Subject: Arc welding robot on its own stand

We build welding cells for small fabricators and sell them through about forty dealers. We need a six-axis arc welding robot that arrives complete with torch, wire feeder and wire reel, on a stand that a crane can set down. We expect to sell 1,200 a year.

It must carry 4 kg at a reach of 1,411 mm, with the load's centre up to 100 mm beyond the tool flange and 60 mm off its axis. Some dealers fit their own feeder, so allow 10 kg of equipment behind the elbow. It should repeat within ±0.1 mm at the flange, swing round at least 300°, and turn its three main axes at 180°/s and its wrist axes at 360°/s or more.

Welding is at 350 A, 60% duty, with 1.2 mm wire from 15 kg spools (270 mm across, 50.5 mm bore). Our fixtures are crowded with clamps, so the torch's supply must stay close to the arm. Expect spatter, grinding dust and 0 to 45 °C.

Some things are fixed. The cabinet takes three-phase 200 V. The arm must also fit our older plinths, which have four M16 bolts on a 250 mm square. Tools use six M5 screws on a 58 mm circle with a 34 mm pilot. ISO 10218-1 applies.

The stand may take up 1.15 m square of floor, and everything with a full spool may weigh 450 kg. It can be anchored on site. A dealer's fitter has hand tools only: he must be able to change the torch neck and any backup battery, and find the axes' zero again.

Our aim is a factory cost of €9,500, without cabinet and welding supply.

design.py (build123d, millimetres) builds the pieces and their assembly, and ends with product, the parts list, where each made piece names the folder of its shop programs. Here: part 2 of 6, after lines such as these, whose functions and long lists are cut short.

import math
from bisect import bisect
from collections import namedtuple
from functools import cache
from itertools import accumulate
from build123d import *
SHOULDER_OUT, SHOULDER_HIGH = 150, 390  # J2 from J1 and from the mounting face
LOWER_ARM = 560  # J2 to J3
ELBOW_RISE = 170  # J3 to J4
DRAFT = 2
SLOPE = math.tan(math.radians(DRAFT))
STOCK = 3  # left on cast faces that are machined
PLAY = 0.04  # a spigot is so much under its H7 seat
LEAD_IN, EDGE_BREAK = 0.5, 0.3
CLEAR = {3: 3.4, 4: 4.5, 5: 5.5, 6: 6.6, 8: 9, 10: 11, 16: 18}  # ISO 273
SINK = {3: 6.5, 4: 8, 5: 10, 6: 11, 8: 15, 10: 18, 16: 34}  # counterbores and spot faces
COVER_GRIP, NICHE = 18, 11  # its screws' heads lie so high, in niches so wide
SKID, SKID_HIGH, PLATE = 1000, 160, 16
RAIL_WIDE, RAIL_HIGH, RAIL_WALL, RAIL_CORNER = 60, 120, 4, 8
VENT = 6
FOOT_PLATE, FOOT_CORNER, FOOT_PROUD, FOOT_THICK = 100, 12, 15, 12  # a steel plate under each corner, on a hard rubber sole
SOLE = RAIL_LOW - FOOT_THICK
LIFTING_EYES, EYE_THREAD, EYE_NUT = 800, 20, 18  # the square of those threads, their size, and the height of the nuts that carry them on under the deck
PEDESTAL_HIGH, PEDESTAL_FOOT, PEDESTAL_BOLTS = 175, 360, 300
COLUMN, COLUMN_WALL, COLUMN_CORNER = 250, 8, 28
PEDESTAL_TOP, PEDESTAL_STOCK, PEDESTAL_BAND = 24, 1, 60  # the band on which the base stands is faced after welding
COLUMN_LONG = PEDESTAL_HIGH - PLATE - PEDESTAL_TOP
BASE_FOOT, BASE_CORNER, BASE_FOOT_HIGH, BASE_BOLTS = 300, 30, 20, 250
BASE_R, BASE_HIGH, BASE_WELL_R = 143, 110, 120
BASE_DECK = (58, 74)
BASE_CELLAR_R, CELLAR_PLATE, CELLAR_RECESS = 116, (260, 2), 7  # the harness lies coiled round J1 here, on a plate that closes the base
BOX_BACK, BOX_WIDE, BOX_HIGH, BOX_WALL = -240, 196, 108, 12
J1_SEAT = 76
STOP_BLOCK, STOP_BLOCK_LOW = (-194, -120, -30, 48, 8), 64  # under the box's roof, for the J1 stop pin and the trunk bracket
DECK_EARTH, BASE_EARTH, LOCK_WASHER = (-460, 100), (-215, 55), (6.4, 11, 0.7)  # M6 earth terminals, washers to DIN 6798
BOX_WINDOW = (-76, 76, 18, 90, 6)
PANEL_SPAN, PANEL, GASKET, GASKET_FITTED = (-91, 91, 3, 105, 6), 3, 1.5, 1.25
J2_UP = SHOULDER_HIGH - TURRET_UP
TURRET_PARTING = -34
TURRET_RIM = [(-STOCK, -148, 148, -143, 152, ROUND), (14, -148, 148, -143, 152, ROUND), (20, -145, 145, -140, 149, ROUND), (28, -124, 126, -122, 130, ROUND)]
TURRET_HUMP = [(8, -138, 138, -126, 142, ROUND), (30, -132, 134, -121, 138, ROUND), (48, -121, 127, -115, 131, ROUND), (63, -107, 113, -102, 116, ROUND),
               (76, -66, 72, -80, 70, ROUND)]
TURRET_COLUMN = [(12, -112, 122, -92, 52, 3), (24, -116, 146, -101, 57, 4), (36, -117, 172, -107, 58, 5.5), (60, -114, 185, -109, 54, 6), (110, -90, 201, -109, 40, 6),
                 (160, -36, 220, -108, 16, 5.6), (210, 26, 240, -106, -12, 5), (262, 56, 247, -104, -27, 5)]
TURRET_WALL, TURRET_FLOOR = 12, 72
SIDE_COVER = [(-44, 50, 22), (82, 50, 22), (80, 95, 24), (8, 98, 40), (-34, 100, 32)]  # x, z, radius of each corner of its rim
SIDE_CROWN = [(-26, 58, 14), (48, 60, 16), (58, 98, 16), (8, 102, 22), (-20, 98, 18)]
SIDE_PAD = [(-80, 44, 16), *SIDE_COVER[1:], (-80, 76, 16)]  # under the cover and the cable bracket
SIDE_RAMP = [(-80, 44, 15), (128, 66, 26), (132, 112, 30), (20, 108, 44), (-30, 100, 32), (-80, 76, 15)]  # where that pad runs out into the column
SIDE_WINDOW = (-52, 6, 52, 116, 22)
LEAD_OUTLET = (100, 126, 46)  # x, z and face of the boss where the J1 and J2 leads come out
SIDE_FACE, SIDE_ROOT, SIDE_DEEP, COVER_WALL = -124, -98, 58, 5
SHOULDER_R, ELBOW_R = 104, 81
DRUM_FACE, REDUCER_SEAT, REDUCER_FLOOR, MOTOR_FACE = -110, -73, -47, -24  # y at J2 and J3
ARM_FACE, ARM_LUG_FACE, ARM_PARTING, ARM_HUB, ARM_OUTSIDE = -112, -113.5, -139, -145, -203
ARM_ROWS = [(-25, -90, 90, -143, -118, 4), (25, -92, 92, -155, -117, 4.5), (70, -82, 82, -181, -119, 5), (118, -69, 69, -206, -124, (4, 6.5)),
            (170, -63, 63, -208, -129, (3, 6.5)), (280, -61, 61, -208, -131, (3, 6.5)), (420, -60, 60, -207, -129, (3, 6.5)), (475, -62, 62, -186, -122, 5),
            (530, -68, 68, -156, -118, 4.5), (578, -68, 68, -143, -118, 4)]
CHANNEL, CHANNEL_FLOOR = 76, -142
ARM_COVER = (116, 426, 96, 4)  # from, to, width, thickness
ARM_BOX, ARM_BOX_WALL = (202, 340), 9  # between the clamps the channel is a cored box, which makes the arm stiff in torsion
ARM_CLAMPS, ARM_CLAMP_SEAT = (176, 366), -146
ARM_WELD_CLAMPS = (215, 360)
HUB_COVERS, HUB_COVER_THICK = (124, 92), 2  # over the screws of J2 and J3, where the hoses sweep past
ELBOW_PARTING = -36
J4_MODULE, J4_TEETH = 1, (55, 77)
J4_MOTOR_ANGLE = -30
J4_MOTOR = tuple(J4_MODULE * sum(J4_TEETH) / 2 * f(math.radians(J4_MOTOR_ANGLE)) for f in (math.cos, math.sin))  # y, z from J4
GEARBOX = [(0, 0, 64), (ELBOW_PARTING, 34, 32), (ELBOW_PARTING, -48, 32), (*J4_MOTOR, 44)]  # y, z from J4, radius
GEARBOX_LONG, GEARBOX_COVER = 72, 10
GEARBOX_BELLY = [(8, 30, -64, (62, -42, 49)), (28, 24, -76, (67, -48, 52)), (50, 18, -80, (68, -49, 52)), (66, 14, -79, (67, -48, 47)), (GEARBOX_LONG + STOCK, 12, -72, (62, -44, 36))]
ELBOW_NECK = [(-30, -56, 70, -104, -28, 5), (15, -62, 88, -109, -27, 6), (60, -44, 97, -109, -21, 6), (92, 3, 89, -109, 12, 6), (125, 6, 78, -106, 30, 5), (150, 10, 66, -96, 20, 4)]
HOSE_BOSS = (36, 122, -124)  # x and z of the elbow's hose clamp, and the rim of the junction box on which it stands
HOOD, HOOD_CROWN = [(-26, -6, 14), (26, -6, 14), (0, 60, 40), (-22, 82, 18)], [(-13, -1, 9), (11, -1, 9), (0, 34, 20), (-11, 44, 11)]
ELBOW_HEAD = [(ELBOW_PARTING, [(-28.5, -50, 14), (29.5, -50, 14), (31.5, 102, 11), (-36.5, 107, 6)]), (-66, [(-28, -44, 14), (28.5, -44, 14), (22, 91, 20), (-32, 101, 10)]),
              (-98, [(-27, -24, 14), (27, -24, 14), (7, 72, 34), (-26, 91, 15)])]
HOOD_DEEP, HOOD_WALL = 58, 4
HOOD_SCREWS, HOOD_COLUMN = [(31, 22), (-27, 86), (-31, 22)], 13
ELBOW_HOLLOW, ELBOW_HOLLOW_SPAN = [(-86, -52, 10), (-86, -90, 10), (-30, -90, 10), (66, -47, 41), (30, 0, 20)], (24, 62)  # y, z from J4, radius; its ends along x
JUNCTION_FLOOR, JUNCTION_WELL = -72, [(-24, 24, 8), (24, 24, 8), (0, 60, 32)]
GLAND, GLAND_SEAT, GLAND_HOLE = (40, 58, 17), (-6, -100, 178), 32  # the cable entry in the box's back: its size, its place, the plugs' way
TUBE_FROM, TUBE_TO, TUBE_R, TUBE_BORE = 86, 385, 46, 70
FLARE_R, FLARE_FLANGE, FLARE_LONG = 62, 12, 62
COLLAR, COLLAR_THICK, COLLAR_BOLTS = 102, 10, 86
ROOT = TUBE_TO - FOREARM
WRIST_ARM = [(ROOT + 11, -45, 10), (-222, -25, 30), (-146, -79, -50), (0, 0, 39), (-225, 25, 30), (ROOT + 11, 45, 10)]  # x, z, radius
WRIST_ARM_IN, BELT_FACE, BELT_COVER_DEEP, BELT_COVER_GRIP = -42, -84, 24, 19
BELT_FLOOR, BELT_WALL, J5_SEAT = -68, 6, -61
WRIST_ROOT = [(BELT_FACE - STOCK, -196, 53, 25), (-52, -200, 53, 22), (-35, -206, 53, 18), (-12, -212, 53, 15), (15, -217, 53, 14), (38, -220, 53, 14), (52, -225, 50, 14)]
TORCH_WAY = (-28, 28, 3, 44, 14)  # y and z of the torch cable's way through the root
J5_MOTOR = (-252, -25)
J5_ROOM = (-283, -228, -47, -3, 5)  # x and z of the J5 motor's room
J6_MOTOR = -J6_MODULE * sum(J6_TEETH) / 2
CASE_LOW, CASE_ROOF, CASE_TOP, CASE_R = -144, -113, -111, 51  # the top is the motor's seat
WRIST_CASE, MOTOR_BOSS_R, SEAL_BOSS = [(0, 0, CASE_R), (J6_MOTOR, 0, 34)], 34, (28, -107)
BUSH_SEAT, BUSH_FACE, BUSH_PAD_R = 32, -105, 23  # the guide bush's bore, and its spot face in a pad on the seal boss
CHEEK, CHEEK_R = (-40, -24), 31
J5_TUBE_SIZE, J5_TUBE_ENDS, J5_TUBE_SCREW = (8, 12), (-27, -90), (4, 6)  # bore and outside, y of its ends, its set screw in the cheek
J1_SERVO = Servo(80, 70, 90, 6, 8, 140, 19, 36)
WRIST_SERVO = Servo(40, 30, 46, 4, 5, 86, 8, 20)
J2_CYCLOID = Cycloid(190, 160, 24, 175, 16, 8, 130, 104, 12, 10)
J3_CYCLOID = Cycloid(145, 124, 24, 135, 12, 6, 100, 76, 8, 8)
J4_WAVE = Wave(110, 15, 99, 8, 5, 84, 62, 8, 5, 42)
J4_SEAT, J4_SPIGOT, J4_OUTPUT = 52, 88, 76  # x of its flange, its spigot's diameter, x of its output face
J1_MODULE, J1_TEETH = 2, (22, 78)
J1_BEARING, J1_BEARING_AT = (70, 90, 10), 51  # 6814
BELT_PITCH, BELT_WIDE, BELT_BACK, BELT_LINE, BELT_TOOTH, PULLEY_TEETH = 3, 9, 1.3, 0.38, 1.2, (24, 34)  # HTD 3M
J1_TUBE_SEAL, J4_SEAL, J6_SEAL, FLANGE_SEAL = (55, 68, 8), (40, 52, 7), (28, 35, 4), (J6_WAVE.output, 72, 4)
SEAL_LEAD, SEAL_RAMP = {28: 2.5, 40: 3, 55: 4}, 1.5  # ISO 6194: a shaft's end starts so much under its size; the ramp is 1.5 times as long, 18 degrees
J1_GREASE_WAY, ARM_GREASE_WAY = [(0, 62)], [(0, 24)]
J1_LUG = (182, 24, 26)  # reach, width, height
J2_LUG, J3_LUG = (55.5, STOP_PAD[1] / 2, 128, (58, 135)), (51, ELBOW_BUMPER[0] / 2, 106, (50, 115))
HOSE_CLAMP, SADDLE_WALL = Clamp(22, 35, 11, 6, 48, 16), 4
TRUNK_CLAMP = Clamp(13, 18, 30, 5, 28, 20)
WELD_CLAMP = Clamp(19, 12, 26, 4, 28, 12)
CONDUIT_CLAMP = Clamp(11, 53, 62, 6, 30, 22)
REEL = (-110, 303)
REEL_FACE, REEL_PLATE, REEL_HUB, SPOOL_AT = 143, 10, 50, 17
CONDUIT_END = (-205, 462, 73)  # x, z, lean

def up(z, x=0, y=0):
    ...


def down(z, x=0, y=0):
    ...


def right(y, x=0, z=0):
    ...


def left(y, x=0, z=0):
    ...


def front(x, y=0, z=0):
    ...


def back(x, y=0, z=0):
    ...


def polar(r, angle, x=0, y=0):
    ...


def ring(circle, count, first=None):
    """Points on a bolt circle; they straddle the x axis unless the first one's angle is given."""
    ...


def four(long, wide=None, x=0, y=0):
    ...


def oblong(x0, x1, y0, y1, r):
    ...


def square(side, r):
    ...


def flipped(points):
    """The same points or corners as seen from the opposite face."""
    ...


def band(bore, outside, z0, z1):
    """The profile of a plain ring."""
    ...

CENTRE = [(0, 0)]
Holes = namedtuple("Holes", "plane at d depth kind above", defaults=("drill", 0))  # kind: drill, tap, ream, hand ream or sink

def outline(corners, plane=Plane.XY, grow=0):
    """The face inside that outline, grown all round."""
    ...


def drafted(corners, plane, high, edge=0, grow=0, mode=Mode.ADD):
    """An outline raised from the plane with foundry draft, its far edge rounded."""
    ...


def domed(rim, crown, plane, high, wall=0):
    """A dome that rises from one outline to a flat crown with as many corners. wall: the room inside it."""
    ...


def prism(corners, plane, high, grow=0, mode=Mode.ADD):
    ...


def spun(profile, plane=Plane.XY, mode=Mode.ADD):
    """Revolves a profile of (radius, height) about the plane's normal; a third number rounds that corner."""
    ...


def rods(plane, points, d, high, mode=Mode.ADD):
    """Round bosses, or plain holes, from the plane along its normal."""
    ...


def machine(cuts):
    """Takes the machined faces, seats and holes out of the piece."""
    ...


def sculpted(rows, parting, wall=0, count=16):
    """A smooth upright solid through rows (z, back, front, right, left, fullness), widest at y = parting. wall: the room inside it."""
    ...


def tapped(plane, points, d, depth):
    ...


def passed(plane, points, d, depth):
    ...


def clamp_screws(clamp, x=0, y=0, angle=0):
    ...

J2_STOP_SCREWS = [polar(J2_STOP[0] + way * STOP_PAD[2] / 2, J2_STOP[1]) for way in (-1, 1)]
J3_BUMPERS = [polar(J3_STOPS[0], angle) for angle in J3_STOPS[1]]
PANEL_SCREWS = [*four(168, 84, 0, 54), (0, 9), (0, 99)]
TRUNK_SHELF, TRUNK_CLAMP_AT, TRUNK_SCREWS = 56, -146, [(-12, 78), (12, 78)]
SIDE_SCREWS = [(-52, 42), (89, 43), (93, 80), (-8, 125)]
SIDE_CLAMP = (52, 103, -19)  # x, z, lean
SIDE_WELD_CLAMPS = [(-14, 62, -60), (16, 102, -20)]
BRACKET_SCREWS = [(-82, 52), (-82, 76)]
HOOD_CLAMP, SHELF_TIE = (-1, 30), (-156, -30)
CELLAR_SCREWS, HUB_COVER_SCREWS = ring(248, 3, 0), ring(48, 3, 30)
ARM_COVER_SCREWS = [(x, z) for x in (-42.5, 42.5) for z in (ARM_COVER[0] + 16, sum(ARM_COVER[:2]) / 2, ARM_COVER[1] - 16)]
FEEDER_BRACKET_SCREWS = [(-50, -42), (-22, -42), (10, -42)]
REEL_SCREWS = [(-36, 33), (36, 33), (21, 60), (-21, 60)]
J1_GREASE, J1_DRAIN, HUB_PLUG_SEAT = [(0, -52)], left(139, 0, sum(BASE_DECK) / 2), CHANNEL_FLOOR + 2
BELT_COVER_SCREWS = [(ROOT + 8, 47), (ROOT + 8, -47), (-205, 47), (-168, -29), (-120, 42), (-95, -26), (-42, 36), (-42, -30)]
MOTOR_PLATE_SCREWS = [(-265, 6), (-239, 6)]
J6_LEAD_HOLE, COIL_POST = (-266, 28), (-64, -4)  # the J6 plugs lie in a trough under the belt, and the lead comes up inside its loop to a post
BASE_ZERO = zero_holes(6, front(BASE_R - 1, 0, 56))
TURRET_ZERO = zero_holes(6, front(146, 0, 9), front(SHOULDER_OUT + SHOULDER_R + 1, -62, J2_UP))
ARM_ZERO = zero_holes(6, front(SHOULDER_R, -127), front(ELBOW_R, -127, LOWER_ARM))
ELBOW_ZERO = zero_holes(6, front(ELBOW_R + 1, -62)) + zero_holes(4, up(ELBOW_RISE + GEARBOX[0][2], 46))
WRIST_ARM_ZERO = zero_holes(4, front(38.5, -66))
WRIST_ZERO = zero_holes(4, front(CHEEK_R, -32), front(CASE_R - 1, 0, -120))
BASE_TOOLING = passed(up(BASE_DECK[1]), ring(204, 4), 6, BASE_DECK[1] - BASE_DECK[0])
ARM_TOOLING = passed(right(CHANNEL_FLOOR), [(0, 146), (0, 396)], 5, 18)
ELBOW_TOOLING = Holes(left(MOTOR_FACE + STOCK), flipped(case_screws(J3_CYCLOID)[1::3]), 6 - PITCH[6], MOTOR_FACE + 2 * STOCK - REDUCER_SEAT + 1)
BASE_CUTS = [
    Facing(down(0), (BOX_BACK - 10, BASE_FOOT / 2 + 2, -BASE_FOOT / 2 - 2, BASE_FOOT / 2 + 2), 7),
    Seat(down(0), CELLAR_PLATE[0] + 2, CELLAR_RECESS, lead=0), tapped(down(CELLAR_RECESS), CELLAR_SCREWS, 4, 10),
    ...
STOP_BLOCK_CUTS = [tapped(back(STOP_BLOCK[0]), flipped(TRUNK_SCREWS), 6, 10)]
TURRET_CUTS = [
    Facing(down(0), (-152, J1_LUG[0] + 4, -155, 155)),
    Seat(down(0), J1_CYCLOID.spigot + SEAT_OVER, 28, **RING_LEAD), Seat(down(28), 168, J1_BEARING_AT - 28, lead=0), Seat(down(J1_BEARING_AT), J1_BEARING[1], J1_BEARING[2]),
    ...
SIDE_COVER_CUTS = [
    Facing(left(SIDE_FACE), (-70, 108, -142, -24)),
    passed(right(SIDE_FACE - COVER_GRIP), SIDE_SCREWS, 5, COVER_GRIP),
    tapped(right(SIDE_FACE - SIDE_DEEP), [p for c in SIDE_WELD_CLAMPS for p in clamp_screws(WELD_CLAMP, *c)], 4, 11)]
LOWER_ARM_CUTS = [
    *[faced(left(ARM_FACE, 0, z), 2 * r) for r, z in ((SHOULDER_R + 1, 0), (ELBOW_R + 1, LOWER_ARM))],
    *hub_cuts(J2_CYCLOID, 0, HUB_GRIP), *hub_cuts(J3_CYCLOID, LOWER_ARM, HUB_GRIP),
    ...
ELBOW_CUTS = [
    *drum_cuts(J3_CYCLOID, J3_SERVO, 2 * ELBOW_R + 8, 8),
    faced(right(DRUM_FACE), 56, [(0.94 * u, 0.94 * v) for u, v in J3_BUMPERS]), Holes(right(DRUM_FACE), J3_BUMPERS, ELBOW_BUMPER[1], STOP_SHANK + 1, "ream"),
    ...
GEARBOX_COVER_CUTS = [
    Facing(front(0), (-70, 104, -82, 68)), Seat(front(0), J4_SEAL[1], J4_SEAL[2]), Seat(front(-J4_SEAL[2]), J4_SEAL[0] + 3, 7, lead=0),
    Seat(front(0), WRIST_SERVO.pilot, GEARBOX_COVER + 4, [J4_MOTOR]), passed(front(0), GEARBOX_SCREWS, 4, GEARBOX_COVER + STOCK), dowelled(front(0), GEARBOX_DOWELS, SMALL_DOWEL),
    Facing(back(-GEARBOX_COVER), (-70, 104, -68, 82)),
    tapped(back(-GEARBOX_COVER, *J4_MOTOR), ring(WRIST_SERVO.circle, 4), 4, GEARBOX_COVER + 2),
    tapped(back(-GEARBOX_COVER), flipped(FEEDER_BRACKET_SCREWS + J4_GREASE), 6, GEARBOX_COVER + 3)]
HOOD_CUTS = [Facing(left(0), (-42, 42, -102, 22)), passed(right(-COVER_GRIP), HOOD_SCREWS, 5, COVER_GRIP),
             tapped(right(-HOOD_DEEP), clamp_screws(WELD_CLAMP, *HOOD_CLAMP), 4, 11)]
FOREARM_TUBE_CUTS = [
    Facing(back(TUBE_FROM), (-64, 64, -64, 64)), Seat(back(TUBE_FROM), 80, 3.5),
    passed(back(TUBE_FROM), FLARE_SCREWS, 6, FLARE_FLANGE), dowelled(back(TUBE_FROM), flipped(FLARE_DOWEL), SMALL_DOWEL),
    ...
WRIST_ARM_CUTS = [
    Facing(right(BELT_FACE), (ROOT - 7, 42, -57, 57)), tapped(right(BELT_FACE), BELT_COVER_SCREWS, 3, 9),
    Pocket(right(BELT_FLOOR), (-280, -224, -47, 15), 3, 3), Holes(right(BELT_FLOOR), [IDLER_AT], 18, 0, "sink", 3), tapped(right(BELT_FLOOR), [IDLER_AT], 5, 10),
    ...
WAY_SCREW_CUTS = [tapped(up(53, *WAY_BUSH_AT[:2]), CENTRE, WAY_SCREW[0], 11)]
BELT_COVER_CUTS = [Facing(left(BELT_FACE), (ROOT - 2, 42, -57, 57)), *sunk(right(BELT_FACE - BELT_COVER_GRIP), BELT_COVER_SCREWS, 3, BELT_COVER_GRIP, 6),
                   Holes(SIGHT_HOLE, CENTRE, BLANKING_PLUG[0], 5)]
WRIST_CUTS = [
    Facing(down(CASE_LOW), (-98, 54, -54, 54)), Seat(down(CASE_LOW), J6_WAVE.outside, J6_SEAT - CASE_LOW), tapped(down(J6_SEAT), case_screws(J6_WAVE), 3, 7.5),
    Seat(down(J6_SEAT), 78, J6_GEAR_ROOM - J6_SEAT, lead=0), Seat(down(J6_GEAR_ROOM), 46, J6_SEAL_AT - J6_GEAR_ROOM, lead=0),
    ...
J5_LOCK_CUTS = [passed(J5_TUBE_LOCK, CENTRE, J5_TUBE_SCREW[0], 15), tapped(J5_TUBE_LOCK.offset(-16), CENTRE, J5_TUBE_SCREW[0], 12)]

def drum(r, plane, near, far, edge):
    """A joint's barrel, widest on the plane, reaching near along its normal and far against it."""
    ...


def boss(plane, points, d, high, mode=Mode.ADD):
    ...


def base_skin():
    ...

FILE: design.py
@cache
def turret_skin():
    with BuildPart() as skin:
        add(sculpted(TURRET_RIM, TURRET_PARTING))
        add(sculpted(TURRET_HUMP, TURRET_PARTING))
        add(sculpted(TURRET_COLUMN, TURRET_PARTING, count=24))
        drum(SHOULDER_R + 2, right(TURRET_PARTING, SHOULDER_OUT, J2_UP), TURRET_PARTING - DRUM_FACE + STOCK, MOTOR_FACE + STOCK - TURRET_PARTING, 10)
        drafted(SIDE_PAD, right(TURRET_PARTING), TURRET_PARTING - SIDE_FACE + STOCK, grow=5)
        loft([outline(SIDE_RAMP, right(SIDE_ROOT)), outline(SIDE_PAD, right(SIDE_FACE - STOCK))])
        boss(left(0, *LEAD_OUTLET[:2]), CENTRE, 50, LEAD_OUTLET[2] + STOCK)
        drafted([(*p, 20) for p in J2_STOP_SCREWS], right(-70, SHOULDER_OUT, J2_UP), -70 - DRUM_FACE + STOCK)
        drafted(oblong(-49, 49, -TURRET_FLOOR - STOCK - 4, -4, 10), left(30), REEL_FACE + STOCK - 30, 4)  # the J1 motor's pad
        drafted(oblong(120, J1_LUG[0], -J1_LUG[2], 0, 5), left(TURRET_PARTING), J1_LUG[1], 2)
    return skin.part


def stop_lugs(angle, half, reach, heel):
    """The outline of a pair of lugs above a hub; their faces meet the stop squarely."""
    r = 6
    side = [*[polar(half + r, 180 - angle, *polar(out, 90 - angle)) for out in (reach / 2, reach)], heel]
    return [(x, z, r) for x, z in side] + [(-x, z, r) for x, z in reversed(side)]


@cache
def lower_arm_skin():
    with BuildPart() as skin:
        add(sculpted(ARM_ROWS, ARM_PARTING))
        for r, z in ((SHOULDER_R, 0), (ELBOW_R, LOWER_ARM)):
            drum(r, left(ARM_PARTING, 0, z), ARM_FACE + STOCK - ARM_PARTING, ARM_PARTING - ARM_HUB, 5)
        for corners in (stop_lugs(*J2_LUG), [(x, LOWER_ARM + z, r) for x, z, r in flipped(stop_lugs(*J3_LUG))]):
            with BuildPart():
                drafted(flipped(corners), left(ARM_PARTING), ARM_LUG_FACE - ARM_PARTING, 2)
                drafted(corners, right(ARM_PARTING), 5, 4)
    return skin.part


@cache
def elbow_skin():
    x, z, face = HOSE_BOSS
    with BuildPart() as skin:
        barrel, (y, top, r), lower, _ = GEARBOX
        belly = [(at, [barrel, (y, top + r - upper, upper), (y, low, lower[2]), lobe]) for at, upper, low, lobe in GEARBOX_BELLY]
        loft([outline(corners, front(at, 0, ELBOW_RISE)) for at, corners in [(-STOCK, GEARBOX), *belly]])
        loft([outline(corners, right(at, x, z)) for at, corners in [*ELBOW_HEAD, (face - STOCK, HOOD)]])
        drum(ELBOW_R + 2, right(ELBOW_PARTING), ELBOW_PARTING - DRUM_FACE + STOCK, MOTOR_FACE + STOCK - ELBOW_PARTING, 12)
        add(sculpted(ELBOW_NECK, ELBOW_PARTING))
        for u, v in J3_BUMPERS:
            drafted([(0.6 * u, 0.6 * v, 21), (u, v, 19)], right(ELBOW_PARTING), ELBOW_PARTING - DRUM_FACE + STOCK)
        drafted(oblong(-4.5, 8, -32, 32, 3), right(JUNCTION_FLOOR, *GLAND_SEAT[::2]), JUNCTION_FLOOR - face + STOCK)
    return skin.part


@cache
def forearm_tube_skin():
    with BuildPart() as skin:
        spun([(0, TUBE_FROM - STOCK), (FLARE_R, TUBE_FROM - STOCK), (FLARE_R, TUBE_FROM + FLARE_FLANGE + 6, 20), (TUBE_R, TUBE_FROM + FLARE_LONG, 60),
              (TUBE_R, TUBE_TO), (0, TUBE_TO)], front(0))
        for side in (left, right):
            drafted(oblong(TUBE_TO - COLLAR_THICK - STOCK, TUBE_TO + STOCK + 20, -COLLAR / 2 - 1, COLLAR / 2 + 1, 2.5), side(0), COLLAR / 2)
        prism(square(200, 1), front(TUBE_TO + STOCK), 30, mode=Mode.SUBTRACT)
    return skin.part


@cache
def wrist_arm_skin():
    with BuildPart() as skin:
        drafted(flipped(WRIST_ARM), left(BELT_FACE - STOCK), WRIST_ARM_IN - BELT_FACE + STOCK, 4)
        sections = []
        for y, nose, half, r in WRIST_ROOT:
            tail, high = ROOT - 1 + y * SLOPE / 2, half - y * SLOPE
            sections.append(outline([(tail, 3 - high, 3), (nose - r, r - high, r), (nose - r, high - r, r), (tail, high - 3, 3)], left(y)))
        loft(sections)
    return skin.part


@cache
def wrist_skin():
    low, middle, thick = CASE_LOW - STOCK, sum(CHEEK) / 2, CHEEK[1] - CHEEK[0]
    with BuildPart() as skin:
        with BuildSketch(right(0)):
            Circle(CHEEK_R)
            Polygon(polar(CHEEK_R, DRAFT), polar(CHEEK_R, 180 - DRAFT), (-CHEEK_R + low * SLOPE, low), (CHEEK_R - low * SLOPE, low), align=None)
        extrude(amount=60)
        drafted(oblong(-38, 38, middle - thick / 2 - 7, middle + thick / 2 + 5, 12), up(low), CHEEK_R - low + 1, mode=Mode.INTERSECT)
        drafted(WRIST_CASE, up(low), CASE_ROOF - low, 4)
        for x, r, top in ((0, *SEAL_BOSS), (0, BUSH_PAD_R, BUSH_FACE + 2), (J6_MOTOR, MOTOR_BOSS_R, CASE_TOP + STOCK)):
            spun([(0, low), (r + (top - low) * SLOPE, low), (r, top, 2), (0, top)], up(0, x))
    return skin.part


# ================================================================ castings: the body, less the room inside, then machined
@cache
def base_room():
    with BuildPart() as room:
        spun([(0, -STOCK - 1), (BASE_CELLAR_R, -STOCK - 1), (BASE_CELLAR_R - 2, BASE_DECK[0], 5), (36, BASE_DECK[0], 8), (27, BASE_DECK[0] + 9, 8), (27, 90), (0, 90)])
        with BuildPart():
            prism(oblong(BOX_BACK + BOX_WALL, -60, BOX_WALL - BOX_WIDE / 2, BOX_WIDE / 2 - BOX_WALL, 6), up(BOX_WALL), BOX_HIGH - 2 * BOX_WALL)
            rods(up(BASE_DECK[0] - 4), CENTRE, 2 * (BASE_WELL_R + BOX_WALL), BOX_HIGH, Mode.SUBTRACT)
            prism(oblong(*STOP_BLOCK), up(STOP_BLOCK_LOW), BOX_HIGH, mode=Mode.SUBTRACT)
        prism(oblong(*BOX_WINDOW), front(BOX_BACK - 10), BOX_WALL + 12)
    return room.part


@cache
def base_pattern():
    with BuildPart() as pattern:
        add(base_skin())
        spun([(0, J1_SEAT + 4 + STOCK), (80, J1_SEAT + 4 + STOCK), (81, BASE_DECK[1], 4), (BASE_WELL_R - 2, BASE_DECK[1], 6), (BASE_WELL_R, BASE_HIGH + 1), (0, BASE_HIGH + 1)],
             mode=Mode.SUBTRACT)
    return pattern.part


def make_base():
    with BuildPart() as base:
        add(base_pattern())
        add(base_room(), mode=Mode.SUBTRACT)
        machine([BASE_TOOLING, *BASE_CUTS, *STOP_BLOCK_CUTS, *BASE_ZERO])
    return base.part


def drum_pocket(reducer, x=0, z=0):
    """The cast hollow in which a reducer's seat is bored."""
    mouth, floor = reducer.outside / 2 - STOCK, reducer.spigot / 2 - STOCK - 1
    spun([(0, STOCK - REDUCER_FLOOR), (floor - 1, STOCK - REDUCER_FLOOR, 4), (floor, STOCK - REDUCER_SEAT), (mouth - 2, STOCK - REDUCER_SEAT, 4), (mouth, 5 - DRUM_FACE), (0, 5 - DRUM_FACE)],
         right(0, x, z), Mode.SUBTRACT)


@cache
def turret_room():
    """The wiring cavity."""
    with BuildPart() as room:
        add(sculpted(TURRET_COLUMN[2:7], TURRET_PARTING - 8, TURRET_WALL))
        prism(SIDE_COVER, right(-60), -60 - SIDE_FACE - TURRET_WALL - 2, grow=-TURRET_WALL)
        prism(oblong(*SIDE_WINDOW), right(-90), -90 - SIDE_FACE + STOCK + 1)
        spun([(0, 0), (260, 0), (260, 44), (100, 44, 6), (98, TURRET_FLOOR + 2, 12), (0, TURRET_FLOOR + 2)], mode=Mode.SUBTRACT)
        rods(right(60, SHOULDER_OUT, J2_UP), CENTRE, 2 * SHOULDER_R + 4, 200, Mode.SUBTRACT)
        prism([(*p, 16) for p in J2_STOP_SCREWS], right(-74, SHOULDER_OUT, J2_UP), 34, mode=Mode.SUBTRACT)
        rods(left(0, *LEAD_OUTLET[:2]), CENTRE, 26, LEAD_OUTLET[2] + STOCK + 1)
        spun([(0, -STOCK - 1), (87, -STOCK - 1), (86, 24), (81, 24), (80, J1_BEARING_AT - STOCK), (41, J1_BEARING_AT - STOCK), (40, 58), (26, 58), (25, 90), (0, 90)])
    return room.part


@cache
def turret_pattern():
    with BuildPart() as pattern:
        add(turret_skin())
        drum_pocket(J2_CYCLOID, SHOULDER_OUT, J2_UP)
    return pattern.part


def make_turret():
    with BuildPart() as turret:
        add(turret_pattern())
        add(turret_room(), mode=Mode.SUBTRACT)
        machine(TURRET_CUTS + TURRET_ZERO)
    return turret.part


def cup(corners, face, deep, edge, wall, columns=(), column=0):
    """A cast cover on a right-hand face, with columns for its screws."""
    with BuildPart() as hollow:
        drafted(corners, right(face + STOCK), deep + STOCK - wall, edge - wall, -wall)
        for x, z in columns:
            spun([(0, 0), (column / 2, 0), (column / 2 + deep * SLOPE, deep + STOCK), (0, deep + STOCK)], right(face + STOCK, x, z), Mode.SUBTRACT)
    drafted(corners, right(face + STOCK), deep + STOCK, edge)
    add(hollow.part, mode=Mode.SUBTRACT)


def niche(crown, spot, grow=0):
    """The room round a screw's head, which opens away from the cover's crown."""
    mouth = Vector(spot) + (Vector(spot) - outline(crown).center()).normalized() * NICHE
    return [(*spot, NICHE / 2 + grow), (mouth.X, mouth.Y, 0.75 * NICHE + grow)]


def cover_skin(rim, crown, face, deep, spots):
    """The outside of a domed cover on a right-hand face."""
    with BuildPart(mode=Mode.PRIVATE) as skin:
        add(domed(rim, crown, right(face + STOCK), deep + STOCK))
        for spot in spots:
            extrude(outline(niche(crown, spot), right(face - COVER_GRIP)), deep, dir=RIGHT, taper=-DRAFT, mode=Mode.SUBTRACT)
    return skin.part


def domed_cup(rim, crown, face, deep, spots, wall):
    """That cover, hollow, with a column under each niche."""
    with BuildPart(mode=Mode.PRIVATE) as hollow:
        add(domed(rim, crown, right(face + STOCK), deep + STOCK, wall))
        for spot in spots:
            extrude(outline(niche(crown, spot, 3), right(face + STOCK)), deep + STOCK, dir=RIGHT, taper=-DRAFT, mode=Mode.SUBTRACT)
    add(cover_skin(rim, crown, face, deep, spots))
    add(hollow.part, mode=Mode.SUBTRACT)


def side_cover_pattern():
    x, z, lean = SIDE_CLAMP
    mouth = Plane((x, SIDE_FACE, z), x_dir=(0, -1, 0), z_dir=Vector(0, 0, 1).rotate(Axis.Y, -lean))
    with BuildPart() as pattern:
        domed_cup(SIDE_COVER, SIDE_CROWN, SIDE_FACE, SIDE_DEEP, SIDE_SCREWS, COVER_WALL)
        boss(left(SIDE_FACE - SIDE_DEEP + 4), flipped([p for c in SIDE_WELD_CLAMPS for p in clamp_screws(WELD_CLAMP, *c)]), 11, 5)
        prism([(-10, 0, HOSE_CLAMP.bore / 2 + 5), (HOSE_CLAMP.centre, 0, HOSE_CLAMP.bore / 2 + 3)], mouth.offset(5), 45, mode=Mode.SUBTRACT)
    return pattern.part


def make_side_cover():
    with BuildPart() as cover:
        add(side_cover_pattern())
        machine(SIDE_COVER_CUTS)
    return cover.part


@cache
def lower_arm_pattern():
    outside, deep = left(ARM_OUTSIDE - 7), CHANNEL_FLOOR - ARM_OUTSIDE + 7
    with BuildPart() as channel:
        drafted(oblong(-CHANNEL / 2, CHANNEL / 2, -LOWER_ARM, 0, 10), outside, deep, 4)
        for r, z in ((70, 0), (54, LOWER_ARM)):
            spun([(0, 0), (r, 0), (r - deep * SLOPE, deep, 4), (0, deep)], left(ARM_OUTSIDE - 7, 0, z))
        prism(oblong(ARM_OUTSIDE - 12, ARM_OUTSIDE + ARM_BOX_WALL, *ARM_BOX, 4), front(-CHANNEL), 2 * CHANNEL, mode=Mode.SUBTRACT)
        for z in ARM_CLAMPS:
            drafted(oblong(-33, 33, z - 13, z + 13, 4), right(CHANNEL_FLOOR + 1), CHANNEL_FLOOR + 1 - ARM_CLAMP_SEAT + STOCK, mode=Mode.SUBTRACT)
    with BuildPart() as pattern:
        add(lower_arm_skin())
        add(channel.part, mode=Mode.SUBTRACT)
    return pattern.part


def make_lower_arm():
    with BuildPart() as arm:
        add(lower_arm_pattern())
        machine([ARM_TOOLING, *LOWER_ARM_CUTS, *ARM_ZERO])
    return arm.part


@cache
def elbow_room():
    with BuildPart() as hollow:  # under J4, from the neck to the lobe; it is the air space into which the warm grease expands
        prism(ELBOW_HOLLOW, front(ELBOW_HOLLOW_SPAN[0], 0, ELBOW_RISE), ELBOW_HOLLOW_SPAN[1] - ELBOW_HOLLOW_SPAN[0])
        fillet(hollow.edges().filter_by(Plane.YZ), 8)
        spun([(0, 0), (52, 0), (52, 28), (64, 44), (64, GEARBOX_LONG), (0, GEARBOX_LONG)], front(0, 0, ELBOW_RISE), Mode.SUBTRACT)
        rods(right(REDUCER_FLOOR + 9), CENTRE, 2 * ELBOW_R, 70, Mode.SUBTRACT)
    with BuildPart() as room:
        add(hollow.part)
        spun([(0, -STOCK - 1), (35, -STOCK - 1), (36, 26), (40, 26), (41, J4_SEAT + STOCK), (52, J4_SEAT + STOCK), (53, GEARBOX_LONG + STOCK + 1), (0, GEARBOX_LONG + STOCK + 1)],
             front(0, 0, ELBOW_RISE))
        boss(front(-STOCK - 1, 0, ELBOW_RISE), [J4_MOTOR], 54, 18)
        rods(front(0, 0, ELBOW_RISE), [polar(12, J4_MOTOR_ANGLE, *J4_MOTOR)], 28, 30)  # the core's two stays
        prism([(-45, 117, 10), (-27, 103, 8)], front(-STOCK - 1), 34)
    return room.part


@cache
def elbow_pattern():
    x, z, face = HOSE_BOSS
    deep = JUNCTION_FLOOR - face + STOCK
    with BuildPart() as well:
        drafted(flipped(JUNCTION_WELL), left(face - STOCK, x, z), deep, 4)
        boss(right(JUNCTION_FLOOR, x, z), HOOD_SCREWS, HOOD_COLUMN + 4, deep, Mode.SUBTRACT)
    with BuildPart() as pattern:
        add(elbow_skin())
        add(well.part, mode=Mode.SUBTRACT)
        drum_pocket(J3_CYCLOID)
    return pattern.part


def make_elbow_housing():
    with BuildPart() as housing:
        add(elbow_pattern())
        add(elbow_room(), mode=Mode.SUBTRACT)
        machine([ELBOW_TOOLING, *ELBOW_CUTS, *ELBOW_ZERO])
    return housing.part


def gearbox_cover_pattern():
    with BuildPart() as pattern:
        drafted(flipped(GEARBOX), back(STOCK), GEARBOX_COVER + 2 * STOCK)
        boss(front(-GEARBOX_COVER - STOCK), CENTRE, J4_SEAL[0] - 2, GEARBOX_COVER + 2 * STOCK, Mode.SUBTRACT)
    return pattern.part


def make_gearbox_cover():
    with BuildPart() as cover:
        add(gearbox_cover_pattern())
        machine(GEARBOX_COVER_CUTS)
    return cover.part

def hood_pattern():
    with BuildPart() as pattern:
        domed_cup(HOOD, HOOD_CROWN, 0, HOOD_DEEP, HOOD_SCREWS, HOOD_WALL)
        boss(left(3 - HOOD_DEEP), flipped(clamp_screws(WELD_CLAMP, *HOOD_CLAMP)), 14, 6)
        prism([(0, -10, HOSE_CLAMP.bore / 2 + 4), (0, HOSE_CLAMP.centre + 1, HOSE_CLAMP.bore / 2 + 3)], down(-8), 16, mode=Mode.SUBTRACT)  # the hose comes in
    return pattern.part


def make_elbow_hood():
    with BuildPart() as hood:
        add(hood_pattern())
        machine(HOOD_CUTS)
    return hood.part


def forearm_tube_room():
    with BuildPart() as room:
        rods(front(TUBE_FROM - STOCK - 1), CENTRE, TUBE_BORE, TUBE_TO - TUBE_FROM + 2 * STOCK + 2)
    return room.part


def make_forearm_tube():
    with BuildPart() as tube:
        add(forearm_tube_skin())
        add(forearm_tube_room(), mode=Mode.SUBTRACT)
        machine(FOREARM_TUBE_CUTS)
    return tube.part


@cache
def wrist_arm_room():
    with BuildPart() as room:
        drafted(flipped(WRIST_ARM), left(BELT_FACE - STOCK - 1), BELT_FLOOR - 2 - BELT_FACE + STOCK + 1, 3, -BELT_WALL)
        boss(right(BELT_FLOOR), [*BELT_COVER_SCREWS, COIL_POST], 11, 22, Mode.SUBTRACT)
        drafted([(-172, -10, 16), (-100, -5, 15)], left(BELT_FLOOR - 4), 22, 5)
        drafted(oblong(-278, -228, -44, -16, 8), left(BELT_FLOOR - 4), 38, 4)
        prism(oblong(*J5_ROOM), right(24), 24 - BELT_FLOOR + 4)
        prism(oblong(*TORCH_WAY), front(ROOT - 8), 110)
    return room.part


def make_wrist_arm():
    with BuildPart() as arm:
        add(wrist_arm_skin())
        add(wrist_arm_room(), mode=Mode.SUBTRACT)
        machine(WRIST_ARM_CUTS + WAY_SCREW_CUTS + WRIST_ARM_ZERO)
    return arm.part


def belt_cover_pattern():
    with BuildPart() as pattern:
        cup(WRIST_ARM, BELT_FACE, BELT_COVER_DEEP, 8, 4, BELT_COVER_SCREWS, 10)
    return pattern.part


def make_belt_cover():
    with BuildPart() as cover:
        add(belt_cover_pattern())
        machine(BELT_COVER_CUTS)
    return cover.part


def make_wrist_housing():
    with BuildPart() as housing:
        add(wrist_skin())
        machine(WRIST_CUTS + J5_LOCK_CUTS + WRIST_ZERO)
    return housing.part


# ================================================================ skid and pedestal
def plate(corners, thick, cuts=()):
    prism(corners, Plane.XY, thick)
    machine(cuts)


def break_edges(builder):
    """A plate that is too large for the tumbler has its outline dressed by hand, on both sides."""
    chamfer([edge for face in builder.faces().filter_by(Plane.XY) for edge in face.outer_wire().edges()], EDGE_BREAK)


def hollow_section(corners, wall, plane, long):
    prism(corners, plane, long)
    prism(corners, plane, long, -wall, Mode.SUBTRACT)


RAIL = oblong(-RAIL_WIDE / 2, RAIL_WIDE / 2, -RAIL_HIGH / 2, RAIL_HIGH / 2, RAIL_CORNER)
CROSS_RAIL = SKID - 2 * RAIL_WIDE
RAIL_CUTS = [Holes(down(-RAIL_HIGH / 2), CENTRE, VENT, RAIL_WALL + 2)]
DECK_CUTS = [tapped(up(PLATE), four(PEDESTAL_BOLTS), 16, PLATE + 5), tapped(up(PLATE), four(LIFTING_EYES), EYE_THREAD, PLATE + 6), tapped(up(PLATE), [DECK_EARTH], 6, PLATE + 2)]
PEDESTAL_TOOLING = passed(up(PEDESTAL_TOP + PEDESTAL_STOCK), four(140), 6, PEDESTAL_TOP + PEDESTAL_STOCK)  # it is screwed down through these for facing
PEDESTAL_TOP_CUTS = [tapped(up(PEDESTAL_TOP), four(BASE_BOLTS), 16, PEDESTAL_TOP + 4)]
PEDESTAL_VENT = 80


def make_skid_rail():
    with BuildPart() as rail:
        hollow_section(RAIL, RAIL_WALL, front(-SKID / 2), SKID)
        for way in (1, -1):
            split(bisect_by=Plane((way * (SKID - RAIL_WIDE) / 2, 0, 0), z_dir=(way, 1, 0)), keep=Keep.BOTTOM)
    return rail.part


def make_cross_rail():
    with BuildPart() as rail:
        hollow_section(RAIL, RAIL_WALL, front(-CROSS_RAIL / 2), CROSS_RAIL)
        machine(RAIL_CUTS)
    return rail.part


def make_deck():
    with BuildPart() as deck:
        plate(square(SKID, 3), PLATE, DECK_CUTS)
        break_edges(deck)
    return deck.part


def make_foot_plate():
    with BuildPart() as pad:
        plate(square(FOOT_PLATE, FOOT_CORNER), FOOT_THICK)
    return pad.part


def make_foot_sole():
    with BuildPart() as sole:
        plate(square(FOOT_PLATE, FOOT_CORNER), SOLE)
    return sole.part


def make_pedestal_foot():
    with BuildPart() as foot:
        plate(square(PEDESTAL_FOOT, 5), PLATE, [passed(up(PLATE), four(PEDESTAL_BOLTS), 16, PLATE), Holes(up(PLATE), CENTRE, PEDESTAL_VENT, PLATE)])
        break_edges(foot)
    return foot.part


def make_pedestal_column():
    with BuildPart() as column:
        hollow_section(square(COLUMN, COLUMN_CORNER), COLUMN_WALL, Plane.XY, COLUMN_LONG)
    return column.part


def make_pedestal_top():
    with BuildPart() as top:
        plate(square(BASE_FOOT, BASE_CORNER), PEDESTAL_TOP)
        with BuildSketch(up(PEDESTAL_TOP)):
            Rectangle(*[BASE_FOOT - 2 * PEDESTAL_BAND] * 2)
        extrude(amount=PEDESTAL_STOCK)
        machine([PEDESTAL_TOOLING, *PEDESTAL_TOP_CUTS])
    return top.part


# ================================================================ sheet pieces and the board
def socket_screws(shell):
    return ring(shell + 9, 4, 0)


SOCKETS, SHELLS = [(-53, 41), (-13, 75)], (44, 28)  # power and signal, shell sizes 32 and 20
BOARD, BOARD_AT, SPACER, STANDOFF = (72, 66, 1.6), (38, 54), 9, 4.2
BOARD_HOLES, CELL_PEGS = four(BOARD[0] - 9, BOARD[1] - 9), [(-8.5, -21), (8.5, -21)]
BOARD_SCREWS = [(BOARD_AT[0] + u, BOARD_AT[1] + v) for u, v in BOARD_HOLES]
PANEL_SOCKET_SCREWS = [(x + u, y + v) for (x, y), shell in zip(SOCKETS, SHELLS) for u, v in socket_screws(shell)]
PANEL_EARTH, SMALL_LOCK_WASHER = (-12, 28), (4.3, 8, 0.5)  # the panel's own M4 earth terminal, on a spot that is masked for painting
PANEL_CUTS = [tapped(up(PANEL), PANEL_SOCKET_SCREWS, 3, PANEL + 2), tapped(up(PANEL), [PANEL_EARTH], 4, PANEL + 2), Holes(up(PANEL), BOARD_SCREWS, STANDOFF, PANEL + 1)]
# In the junction box: a plate under the hose clamp, with a window (z, length) for each of two Micro-Fit 3.0 panel housings
PLUG_PLATE, PLUG_TONGUE, PLUG_WINDOWS, PLUG_WINDOW_WIDE = 2, (-10, 22, 82), [(56, 19.4), (72, 22.4)], 7.4
PLUGS_AT = sum(PLUG_TONGUE[:2]) / 2
WINDOW_CORNER = 3
HOOD_GASKET_WINDOW = [(32, -12), (32, 15), (25, 15), (25, 29), (32, 29), (32, 72), (12, 92), (-19, 92), (-19, 79), (-32, 79),
                      (-32, 29), (-25, 29), (-25, 15), (-32, 15), (-32, -12)]  # it passes inside the screws
HOSE_SEAL, HOSE_SEAL_CROWN, HOSE_SEAL_THICK, HOSE_SEAL_SLIT = (-16.5, 16.5, -0.5, 51, 1), 15, 12, 1.5  # it fills a cover's notch round the hose
ARM_COVER_CUTS = [tapped(up(ARM_COVER[3]), [p for z in ARM_WELD_CLAMPS for p in clamp_screws(WELD_CLAMP, 0, z)], 4, ARM_COVER[3] + 2)]
MOTOR_PLATE, BELT_TAKE_UP = 5, 3
MOTOR_PLATE_CUTS = [tapped(up(MOTOR_PLATE), ring(WRIST_SERVO.circle, 4), 4, MOTOR_PLATE + 2)]
# Angles: x from and to, length of the foot, height of the flange, inside radius
BRACKET_SHEET, CABLE_BRACKET = 4, (-226, -70, 68, 42, 4)
FEEDER_SHEET, FEEDER_BRACKET = 5, (-22, 58, 155, 40, 10)  # it carries the 10 kg behind the elbow
HARNESS_BRACKET, HARNESS_HOLES = (-9, 9, 99, 33, 4), [(0, 17), (0, 27)]
J1_BRACKET, J1_BRACKET_ARM = (-9, 9, 36, 33, 4), [(12, -104), (12, -134), (30, -134), (30, -104)]  # its arm rises to the J1 axis
TRUNK_BRACKET, TRUNK_BRACKET_AT = (-22, 22, 63, 31, 4), STOP_BLOCK[0] - BRACKET_SHEET
TRUNK_BRACKET_CUTS = [tapped(up(BRACKET_SHEET), clamp_screws(TRUNK_CLAMP, 0, TRUNK_BRACKET_AT - TRUNK_CLAMP_AT), TRUNK_CLAMP.screw, BRACKET_SHEET + 2)]
CABLE_BRACKET_TOP, FEEDER_SHELF = 106, -68
BRACKET_CLAMP = (-206, 74, -107)
GAS_AT, GAS_OUT = (-122, -86), 25  # x of the gas regulator and its cock on the cable bracket's shelf, and how far out they stand
GAS_STUD, GAS_NIPPLE = (12, 14), (10, 11)  # thread and length of their bulkhead stems; thread (x 1) and height of the nipple between them
CABLE_BRACKET_CUTS = [tapped(up(BRACKET_SHEET, 0, -CABLE_BRACKET_TOP), clamp_screws(WELD_CLAMP, *BRACKET_CLAMP), 4, BRACKET_SHEET + 2)]
FEEDER_AT, FEEDER_PAD = (-116, -15), (92, 72, 15)
PAD_SCREWS, FEEDER_SCREWS = four(40, 26), [(36, 27), (-36, -27), (36, -27)]
FEEDER_BRACKET_CUTS = [tapped(up(FEEDER_SHEET, -SHELF_TIE[1], SHELF_TIE[0] + GEARBOX_COVER), CENTRE, 4, FEEDER_SHEET + 2),
                       passed(right(-FEEDER_SHEET, 0, -FEEDER_SHELF), [(-y, z) for y, z in FEEDER_BRACKET_SCREWS], 6, FEEDER_SHEET)]
FEEDER_PAD_CUTS = [tapped(up(FEEDER_PAD[2]), PAD_SCREWS + FEEDER_SCREWS, 6, FEEDER_PAD[2] + 2),
                   passed(up(FEEDER_PAD[2]), [(SHELF_TIE[0] - FEEDER_AT[0], SHELF_TIE[1] - FEEDER_AT[1])], 5, FEEDER_PAD[2])]
REEL_BRACKET_CUTS = [tapped(up(REEL_PLATE), [REEL], 16, REEL_PLATE + 4), tapped(up(REEL_PLATE), clamp_screws(CONDUIT_CLAMP, *CONDUIT_END), 6, REEL_PLATE + 2),
                     passed(up(REEL_PLATE), REEL_SCREWS, 8, REEL_PLATE)]


def make_connector_panel():
    with BuildPart() as panel:
        plate(oblong(*PANEL_SPAN), PANEL, [passed(up(PANEL), PANEL_SCREWS, 5, PANEL), *[Holes(up(PANEL), [at], shell + 0.5, PANEL) for at, shell in zip(SOCKETS, SHELLS)], *PANEL_CUTS])
    return panel.part


def make_panel_gasket():
    with BuildPart() as gasket:
        plate(oblong(*PANEL_SPAN), GASKET, [passed(up(GASKET), PANEL_SCREWS, 5, GASKET)])
        prism(oblong(*BOX_WINDOW), Plane.XY, GASKET, mode=Mode.SUBTRACT)
    return gasket.part


def make_cellar_plate():
    d, thick = CELLAR_PLATE
    with BuildPart() as floor:
        rods(Plane.XY, CENTRE, d, thick)
        machine([passed(up(thick), CELLAR_SCREWS, 4, thick)])
    return floor.part


def make_hub_cover(d):
    with BuildPart() as cover:
        rods(Plane.XY, CENTRE, d, HUB_COVER_THICK)
        machine([passed(up(HUB_COVER_THICK), HUB_COVER_SCREWS, 4, HUB_COVER_THICK), Holes(up(HUB_COVER_THICK), ARM_GREASE_WAY, SINK[8], HUB_COVER_THICK)])
    return cover.part


def rounded_prism(points, radius, high, mode=Mode.ADD):
    with BuildSketch() as sketch:
        Polygon(*points, align=None)
        fillet(sketch.vertices(), radius)
    extrude(sketch.sketch, high, mode=mode)


def make_hood_gasket():
    with BuildPart() as gasket:
        plate(HOOD, GASKET, [passed(up(GASKET), HOOD_SCREWS, 5, GASKET)])
        rounded_prism(HOOD_GASKET_WINDOW, WINDOW_CORNER, GASKET, Mode.SUBTRACT)
    return gasket.part


def make_hose_seal():
    """Closed-cell CR sponge with a self-adhesive back. Its slit lets it over the hose; the cover closes the slit, and squeezes the 5 mm round the hose by a third."""
    with BuildPart() as seal:
        plate(oblong(*HOSE_SEAL)[:2] + oblong(*HOSE_SEAL[:4], HOSE_SEAL_CROWN)[2:], HOSE_SEAL_THICK, [Holes(up(HOSE_SEAL_THICK), [(0, HOSE_CLAMP.centre)], HOSE_CLAMP.bore, HOSE_SEAL_THICK)])
        prism([(0, y, HOSE_SEAL_SLIT / 2) for y in (HOSE_CLAMP.centre, HOSE_SEAL[3])], up(0), HOSE_SEAL_THICK, mode=Mode.SUBTRACT)
    return seal.part


def make_plug_plate():
    (x0, x1, top), half, foot = PLUG_TONGUE, HOSE_CLAMP.span / 2 + 7, HOSE_CLAMP.long / 2
    with BuildPart() as carrier:
        rounded_prism([(-half, -foot), (half, -foot), (half, foot), (x1, foot), (x1, top), (x0, top), (x0, foot), (-half, foot)], WINDOW_CORNER, PLUG_PLATE)
        machine([passed(up(PLUG_PLATE), clamp_screws(HOSE_CLAMP), HOSE_CLAMP.screw, PLUG_PLATE)])
        for z, long in PLUG_WINDOWS:
            prism(oblong(-long / 2, long / 2, -PLUG_WINDOW_WIDE / 2, PLUG_WINDOW_WIDE / 2, 0.8), up(0, PLUGS_AT, z), PLUG_PLATE, mode=Mode.SUBTRACT)
    return carrier.part


def make_encoder_board():
    long, wide, thick = BOARD
    with BuildPart() as board:
        plate(oblong(-long / 2, long / 2, -wide / 2, wide / 2, 3), thick, [Holes(up(thick), BOARD_HOLES + CELL_PEGS, 3.2, thick)])
    return board.part


def make_arm_cover():
    low, high, wide, thick = ARM_COVER
    with BuildPart() as cover:
        plate(oblong(-wide / 2, wide / 2, low, high, 8), thick, [passed(up(thick), ARM_COVER_SCREWS, 4, thick), *ARM_COVER_CUTS])
        break_edges(cover)
    return cover.part


def make_motor_plate():
    with BuildPart() as carrier:
        plate(oblong(-23, 23, -21, 38, 3), MOTOR_PLATE, [Holes(up(MOTOR_PLATE), CENTRE, WRIST_SERVO.pilot + 0.5, MOTOR_PLATE), *MOTOR_PLATE_CUTS])
        with BuildSketch():
            with Locations(*[(x - J5_MOTOR[0], z - J5_MOTOR[1]) for x, z in MOTOR_PLATE_SCREWS]):
                SlotCenterToCenter(BELT_TAKE_UP, CLEAR[4])
        extrude(amount=MOTOR_PLATE, mode=Mode.SUBTRACT)
    return carrier.part


def angle(x0, x1, foot, flange, bend, t=BRACKET_SHEET):
    with BuildSketch(front(x0)) as sketch:
        Polygon((-foot, 0), (0, 0), (0, flange), (-t, flange), (-t, t), (-foot, t), align=None)
        for corner, radius in (((0, 0, 0), bend + t), ((-t, t, 0), bend)):
            fillet(sketch.vertices().sort_by_distance(corner)[0], radius)
    extrude(sketch.sketch, x1 - x0)


def make_cable_bracket():
    with BuildPart() as bracket:
        angle(*CABLE_BRACKET)
        machine([passed(up(BRACKET_SHEET, 0, -CABLE_BRACKET_TOP), BRACKET_SCREWS, 6, BRACKET_SHEET), *CABLE_BRACKET_CUTS,
                 Holes(right(-BRACKET_SHEET), [(x, GAS_OUT) for x in GAS_AT], GAS_STUD[0] + 1, BRACKET_SHEET + 1)])
    return bracket.part


def make_feeder_bracket():
    with BuildPart() as bracket:
        angle(*FEEDER_BRACKET, FEEDER_SHEET)
        machine([passed(up(FEEDER_SHEET, -FEEDER_AT[1], FEEDER_AT[0] + GEARBOX_COVER), [(v, u) for u, v in PAD_SCREWS], 6, FEEDER_SHEET), *FEEDER_BRACKET_CUTS])
    return bracket.part


def make_harness_bracket():
    with BuildPart() as bracket:
        angle(*HARNESS_BRACKET)
        machine([passed(right(-BRACKET_SHEET), HARNESS_HOLES, 4, BRACKET_SHEET)])
    return bracket.part


def make_j1_bracket():
    x0, x1, foot, *_ = J1_BRACKET
    with BuildPart() as bracket:
        angle(*J1_BRACKET)
        with BuildSketch():
            Polygon((x0, -foot), *J1_BRACKET_ARM, (x1, -foot), align=None)
        extrude(amount=BRACKET_SHEET)
        machine([passed(right(-BRACKET_SHEET), HARNESS_HOLES, 4, BRACKET_SHEET)])
    return bracket.part


def make_trunk_bracket():
    with BuildPart() as bracket:
        angle(*TRUNK_BRACKET)
        machine([passed(right(-BRACKET_SHEET, 0, -TRUNK_SHELF), TRUNK_SCREWS, 6, BRACKET_SHEET), *TRUNK_BRACKET_CUTS])
    return bracket.part


def make_reel_bracket():
    with BuildPart() as bracket:
        plate([(-34, 34, 12), (34, 34, 12), (34, 64, 12), (*REEL, 32), (*CONDUIT_END[:2], 26)], REEL_PLATE, REEL_BRACKET_CUTS)
        rods(Plane.XY, flipped(J1_GREASE), SINK[8], REEL_PLATE, Mode.SUBTRACT)
        break_edges(bracket)
    return bracket.part


def make_feeder_pad():
    """Keeps the welding current out of the arm."""
    long, wide, thick = FEEDER_PAD
    with BuildPart() as pad:
        plate(oblong(-long / 2, long / 2, -wide / 2, wide / 2, 5), thick, FEEDER_PAD_CUTS)
    return pad.part


# ================================================================ turned pieces, as profiles of (radius, height)
def broken(profile, edge):
    """The profile, which runs anticlockwise, with a chamfer on each square outside corner."""
    points = []
    for before, corner, after in zip(profile[-1:] + profile, profile, profile[1:] + profile[:1]):
        here = Vector(corner)
        a, b = (here - Vector(before)).normalized(), (Vector(after) - here).normalized()
        points += [(p.X, p.Y) for p in (here - a * edge, here + b * edge)] if a.cross(b).Z > 0.999 and here.X else [corner]
    return points


def guide_tube(bore, outside, long, collar, recess, o_ring):
    """A cable tube, whose collar is trapped in a recess under a reducer. An O-ring on the collar's step, squeezed by a quarter, keeps the grease in.
    The other end has a ramp, on which it opens the lip of its seal."""
    r, thick, lead = (collar - PLAY) / 2, recess - 0.1, SEAL_LEAD[outside]
    rim = [(r, recess - 0.75 * o_ring[1]), (o_ring[0] / 2, recess - 0.75 * o_ring[1]), (o_ring[0] / 2, thick)]
    return broken([(bore / 2, 0), (r, 0), *rim, (outside / 2, thick), (outside / 2, long - SEAL_RAMP * lead), ((outside - lead) / 2, long), (bore / 2, long)], 0.3)


def hubbed(bore, rim, wide, hub, long):
    return broken([(bore / 2, 0), (rim, 0), (rim, wide), (hub / 2, wide), (hub / 2, long), (bore / 2, long)], 0.3)


def tip_radius(module, teeth):
    return module * (teeth / 2 + 1)


def pulley_radius(teeth):
    return round(teeth * BELT_PITCH / math.tau - BELT_LINE, 2)


def set_screw_holes(z, hub, count=2):
    """The first screw bears on the shaft's flat, the second a quarter turn from it."""
    return [tapped(side(hub / 2, 0, z), CENTRE, 3, hub / 2 - 2) for side in (front, left)[:count]]


TIGHT = 0.02  # a press fit's interference
J1_TUBE_RING, J4_TUBE_RING, J6_TUBE_RING = (66, 2), (47, 1.5), (31, 1.5)  # O-rings: bore, cord
J1_TUBE = guide_tube(49, J1_TUBE_SEAL[0], 114, 72, 4, J1_TUBE_RING)
J4_TUBE = guide_tube(35, J4_SEAL[0], 92, 52, 3, J4_TUBE_RING)
# The J5 tube turns with the wrist. A disc is TIG welded to its end outside the pulley, to which the J6 lead is tied and on which its coil lies.
J5_TUBE_LONG, COIL_DISC, COIL_TIE = J5_TUBE_ENDS[0] - J5_TUBE_ENDS[1], (62, 2), (16, 45, -20)  # the tie's radius and angle, and the lead's heading there
DISC_SEAT, DISC_SHOULDER = 16, (18, 1)
J5_TUBE = broken([(J5_TUBE_SIZE[0] / 2, 0), *[((J5_TUBE_SIZE[1] - PLAY) / 2, z) for z in (0, J5_TUBE_LONG - COIL_DISC[1] - DISC_SHOULDER[1])],
                  *[(DISC_SHOULDER[0] / 2, J5_TUBE_LONG - COIL_DISC[1] - z) for z in (DISC_SHOULDER[1], 0)], *[((DISC_SEAT - PLAY) / 2, J5_TUBE_LONG - z) for z in (COIL_DISC[1], 0)],
                  *[(J5_TUBE_SIZE[0] / 2 + flare, J5_TUBE_LONG - z) for flare, z in ((2.5, 0), (0.7, 1.5), (0, 4))]], 0.3)
COIL_DISC_CUTS = [Holes(up(COIL_DISC[1]), CENTRE, DISC_SEAT, COIL_DISC[1] + 1, "ream")]
COIL_TIE_HOLES = [polar(3, COIL_TIE[2] + side, *polar(*COIL_TIE[:2])) for side in (-90, 90)]
J1_PINION = hubbed(J1_SERVO.shaft, tip_radius(J1_MODULE, J1_TEETH[0]), 13.5, 36, 32.5)
END_WASHER = broken(band(CLEAR[5], 26, 0, 3.5), 0.3)
J1_INPUT, CENTRE_GEAR_SCREWS = 100, ring(88, 6)
CENTRE_GEAR = broken([(J1_INPUT / 2, 0), (tip_radius(J1_MODULE, J1_TEETH[1]), 0), (tip_radius(J1_MODULE, J1_TEETH[1]), 12), (38, 12), (38, 15), ((J1_BEARING[0] + TIGHT) / 2, 15),
                      ((J1_BEARING[0] + TIGHT) / 2, 24.5), (29, 24.5), (29, 2), (J1_INPUT / 2, 2)], LEAD_IN)
CENTRE_GEAR_CUTS = [Holes(up(12), CENTRE_GEAR_SCREWS, SINK[5], 5, "sink"), passed(up(12), CENTRE_GEAR_SCREWS, 5, 10), passed(up(12), ring(124, 2), 5, 12)]  # the last two take a puller
J4_PINION = hubbed(WRIST_SERVO.shaft, tip_radius(J4_MODULE, J4_TEETH[0]), 10, 20, 19)
J4_PINION_CUTS = set_screw_holes(12.7, 20)
J4_INPUT, J4_GEAR_SCREWS = 58, ring(50, 6)
J4_GEAR = broken([(J4_INPUT / 2, 0), (tip_radius(J4_MODULE, J4_TEETH[1]), 0), (tip_radius(J4_MODULE, J4_TEETH[1]), 11), (J4_WAVE.bore / 2, 11), (J4_WAVE.bore / 2, 2), (J4_INPUT / 2, 2)], 0.3)
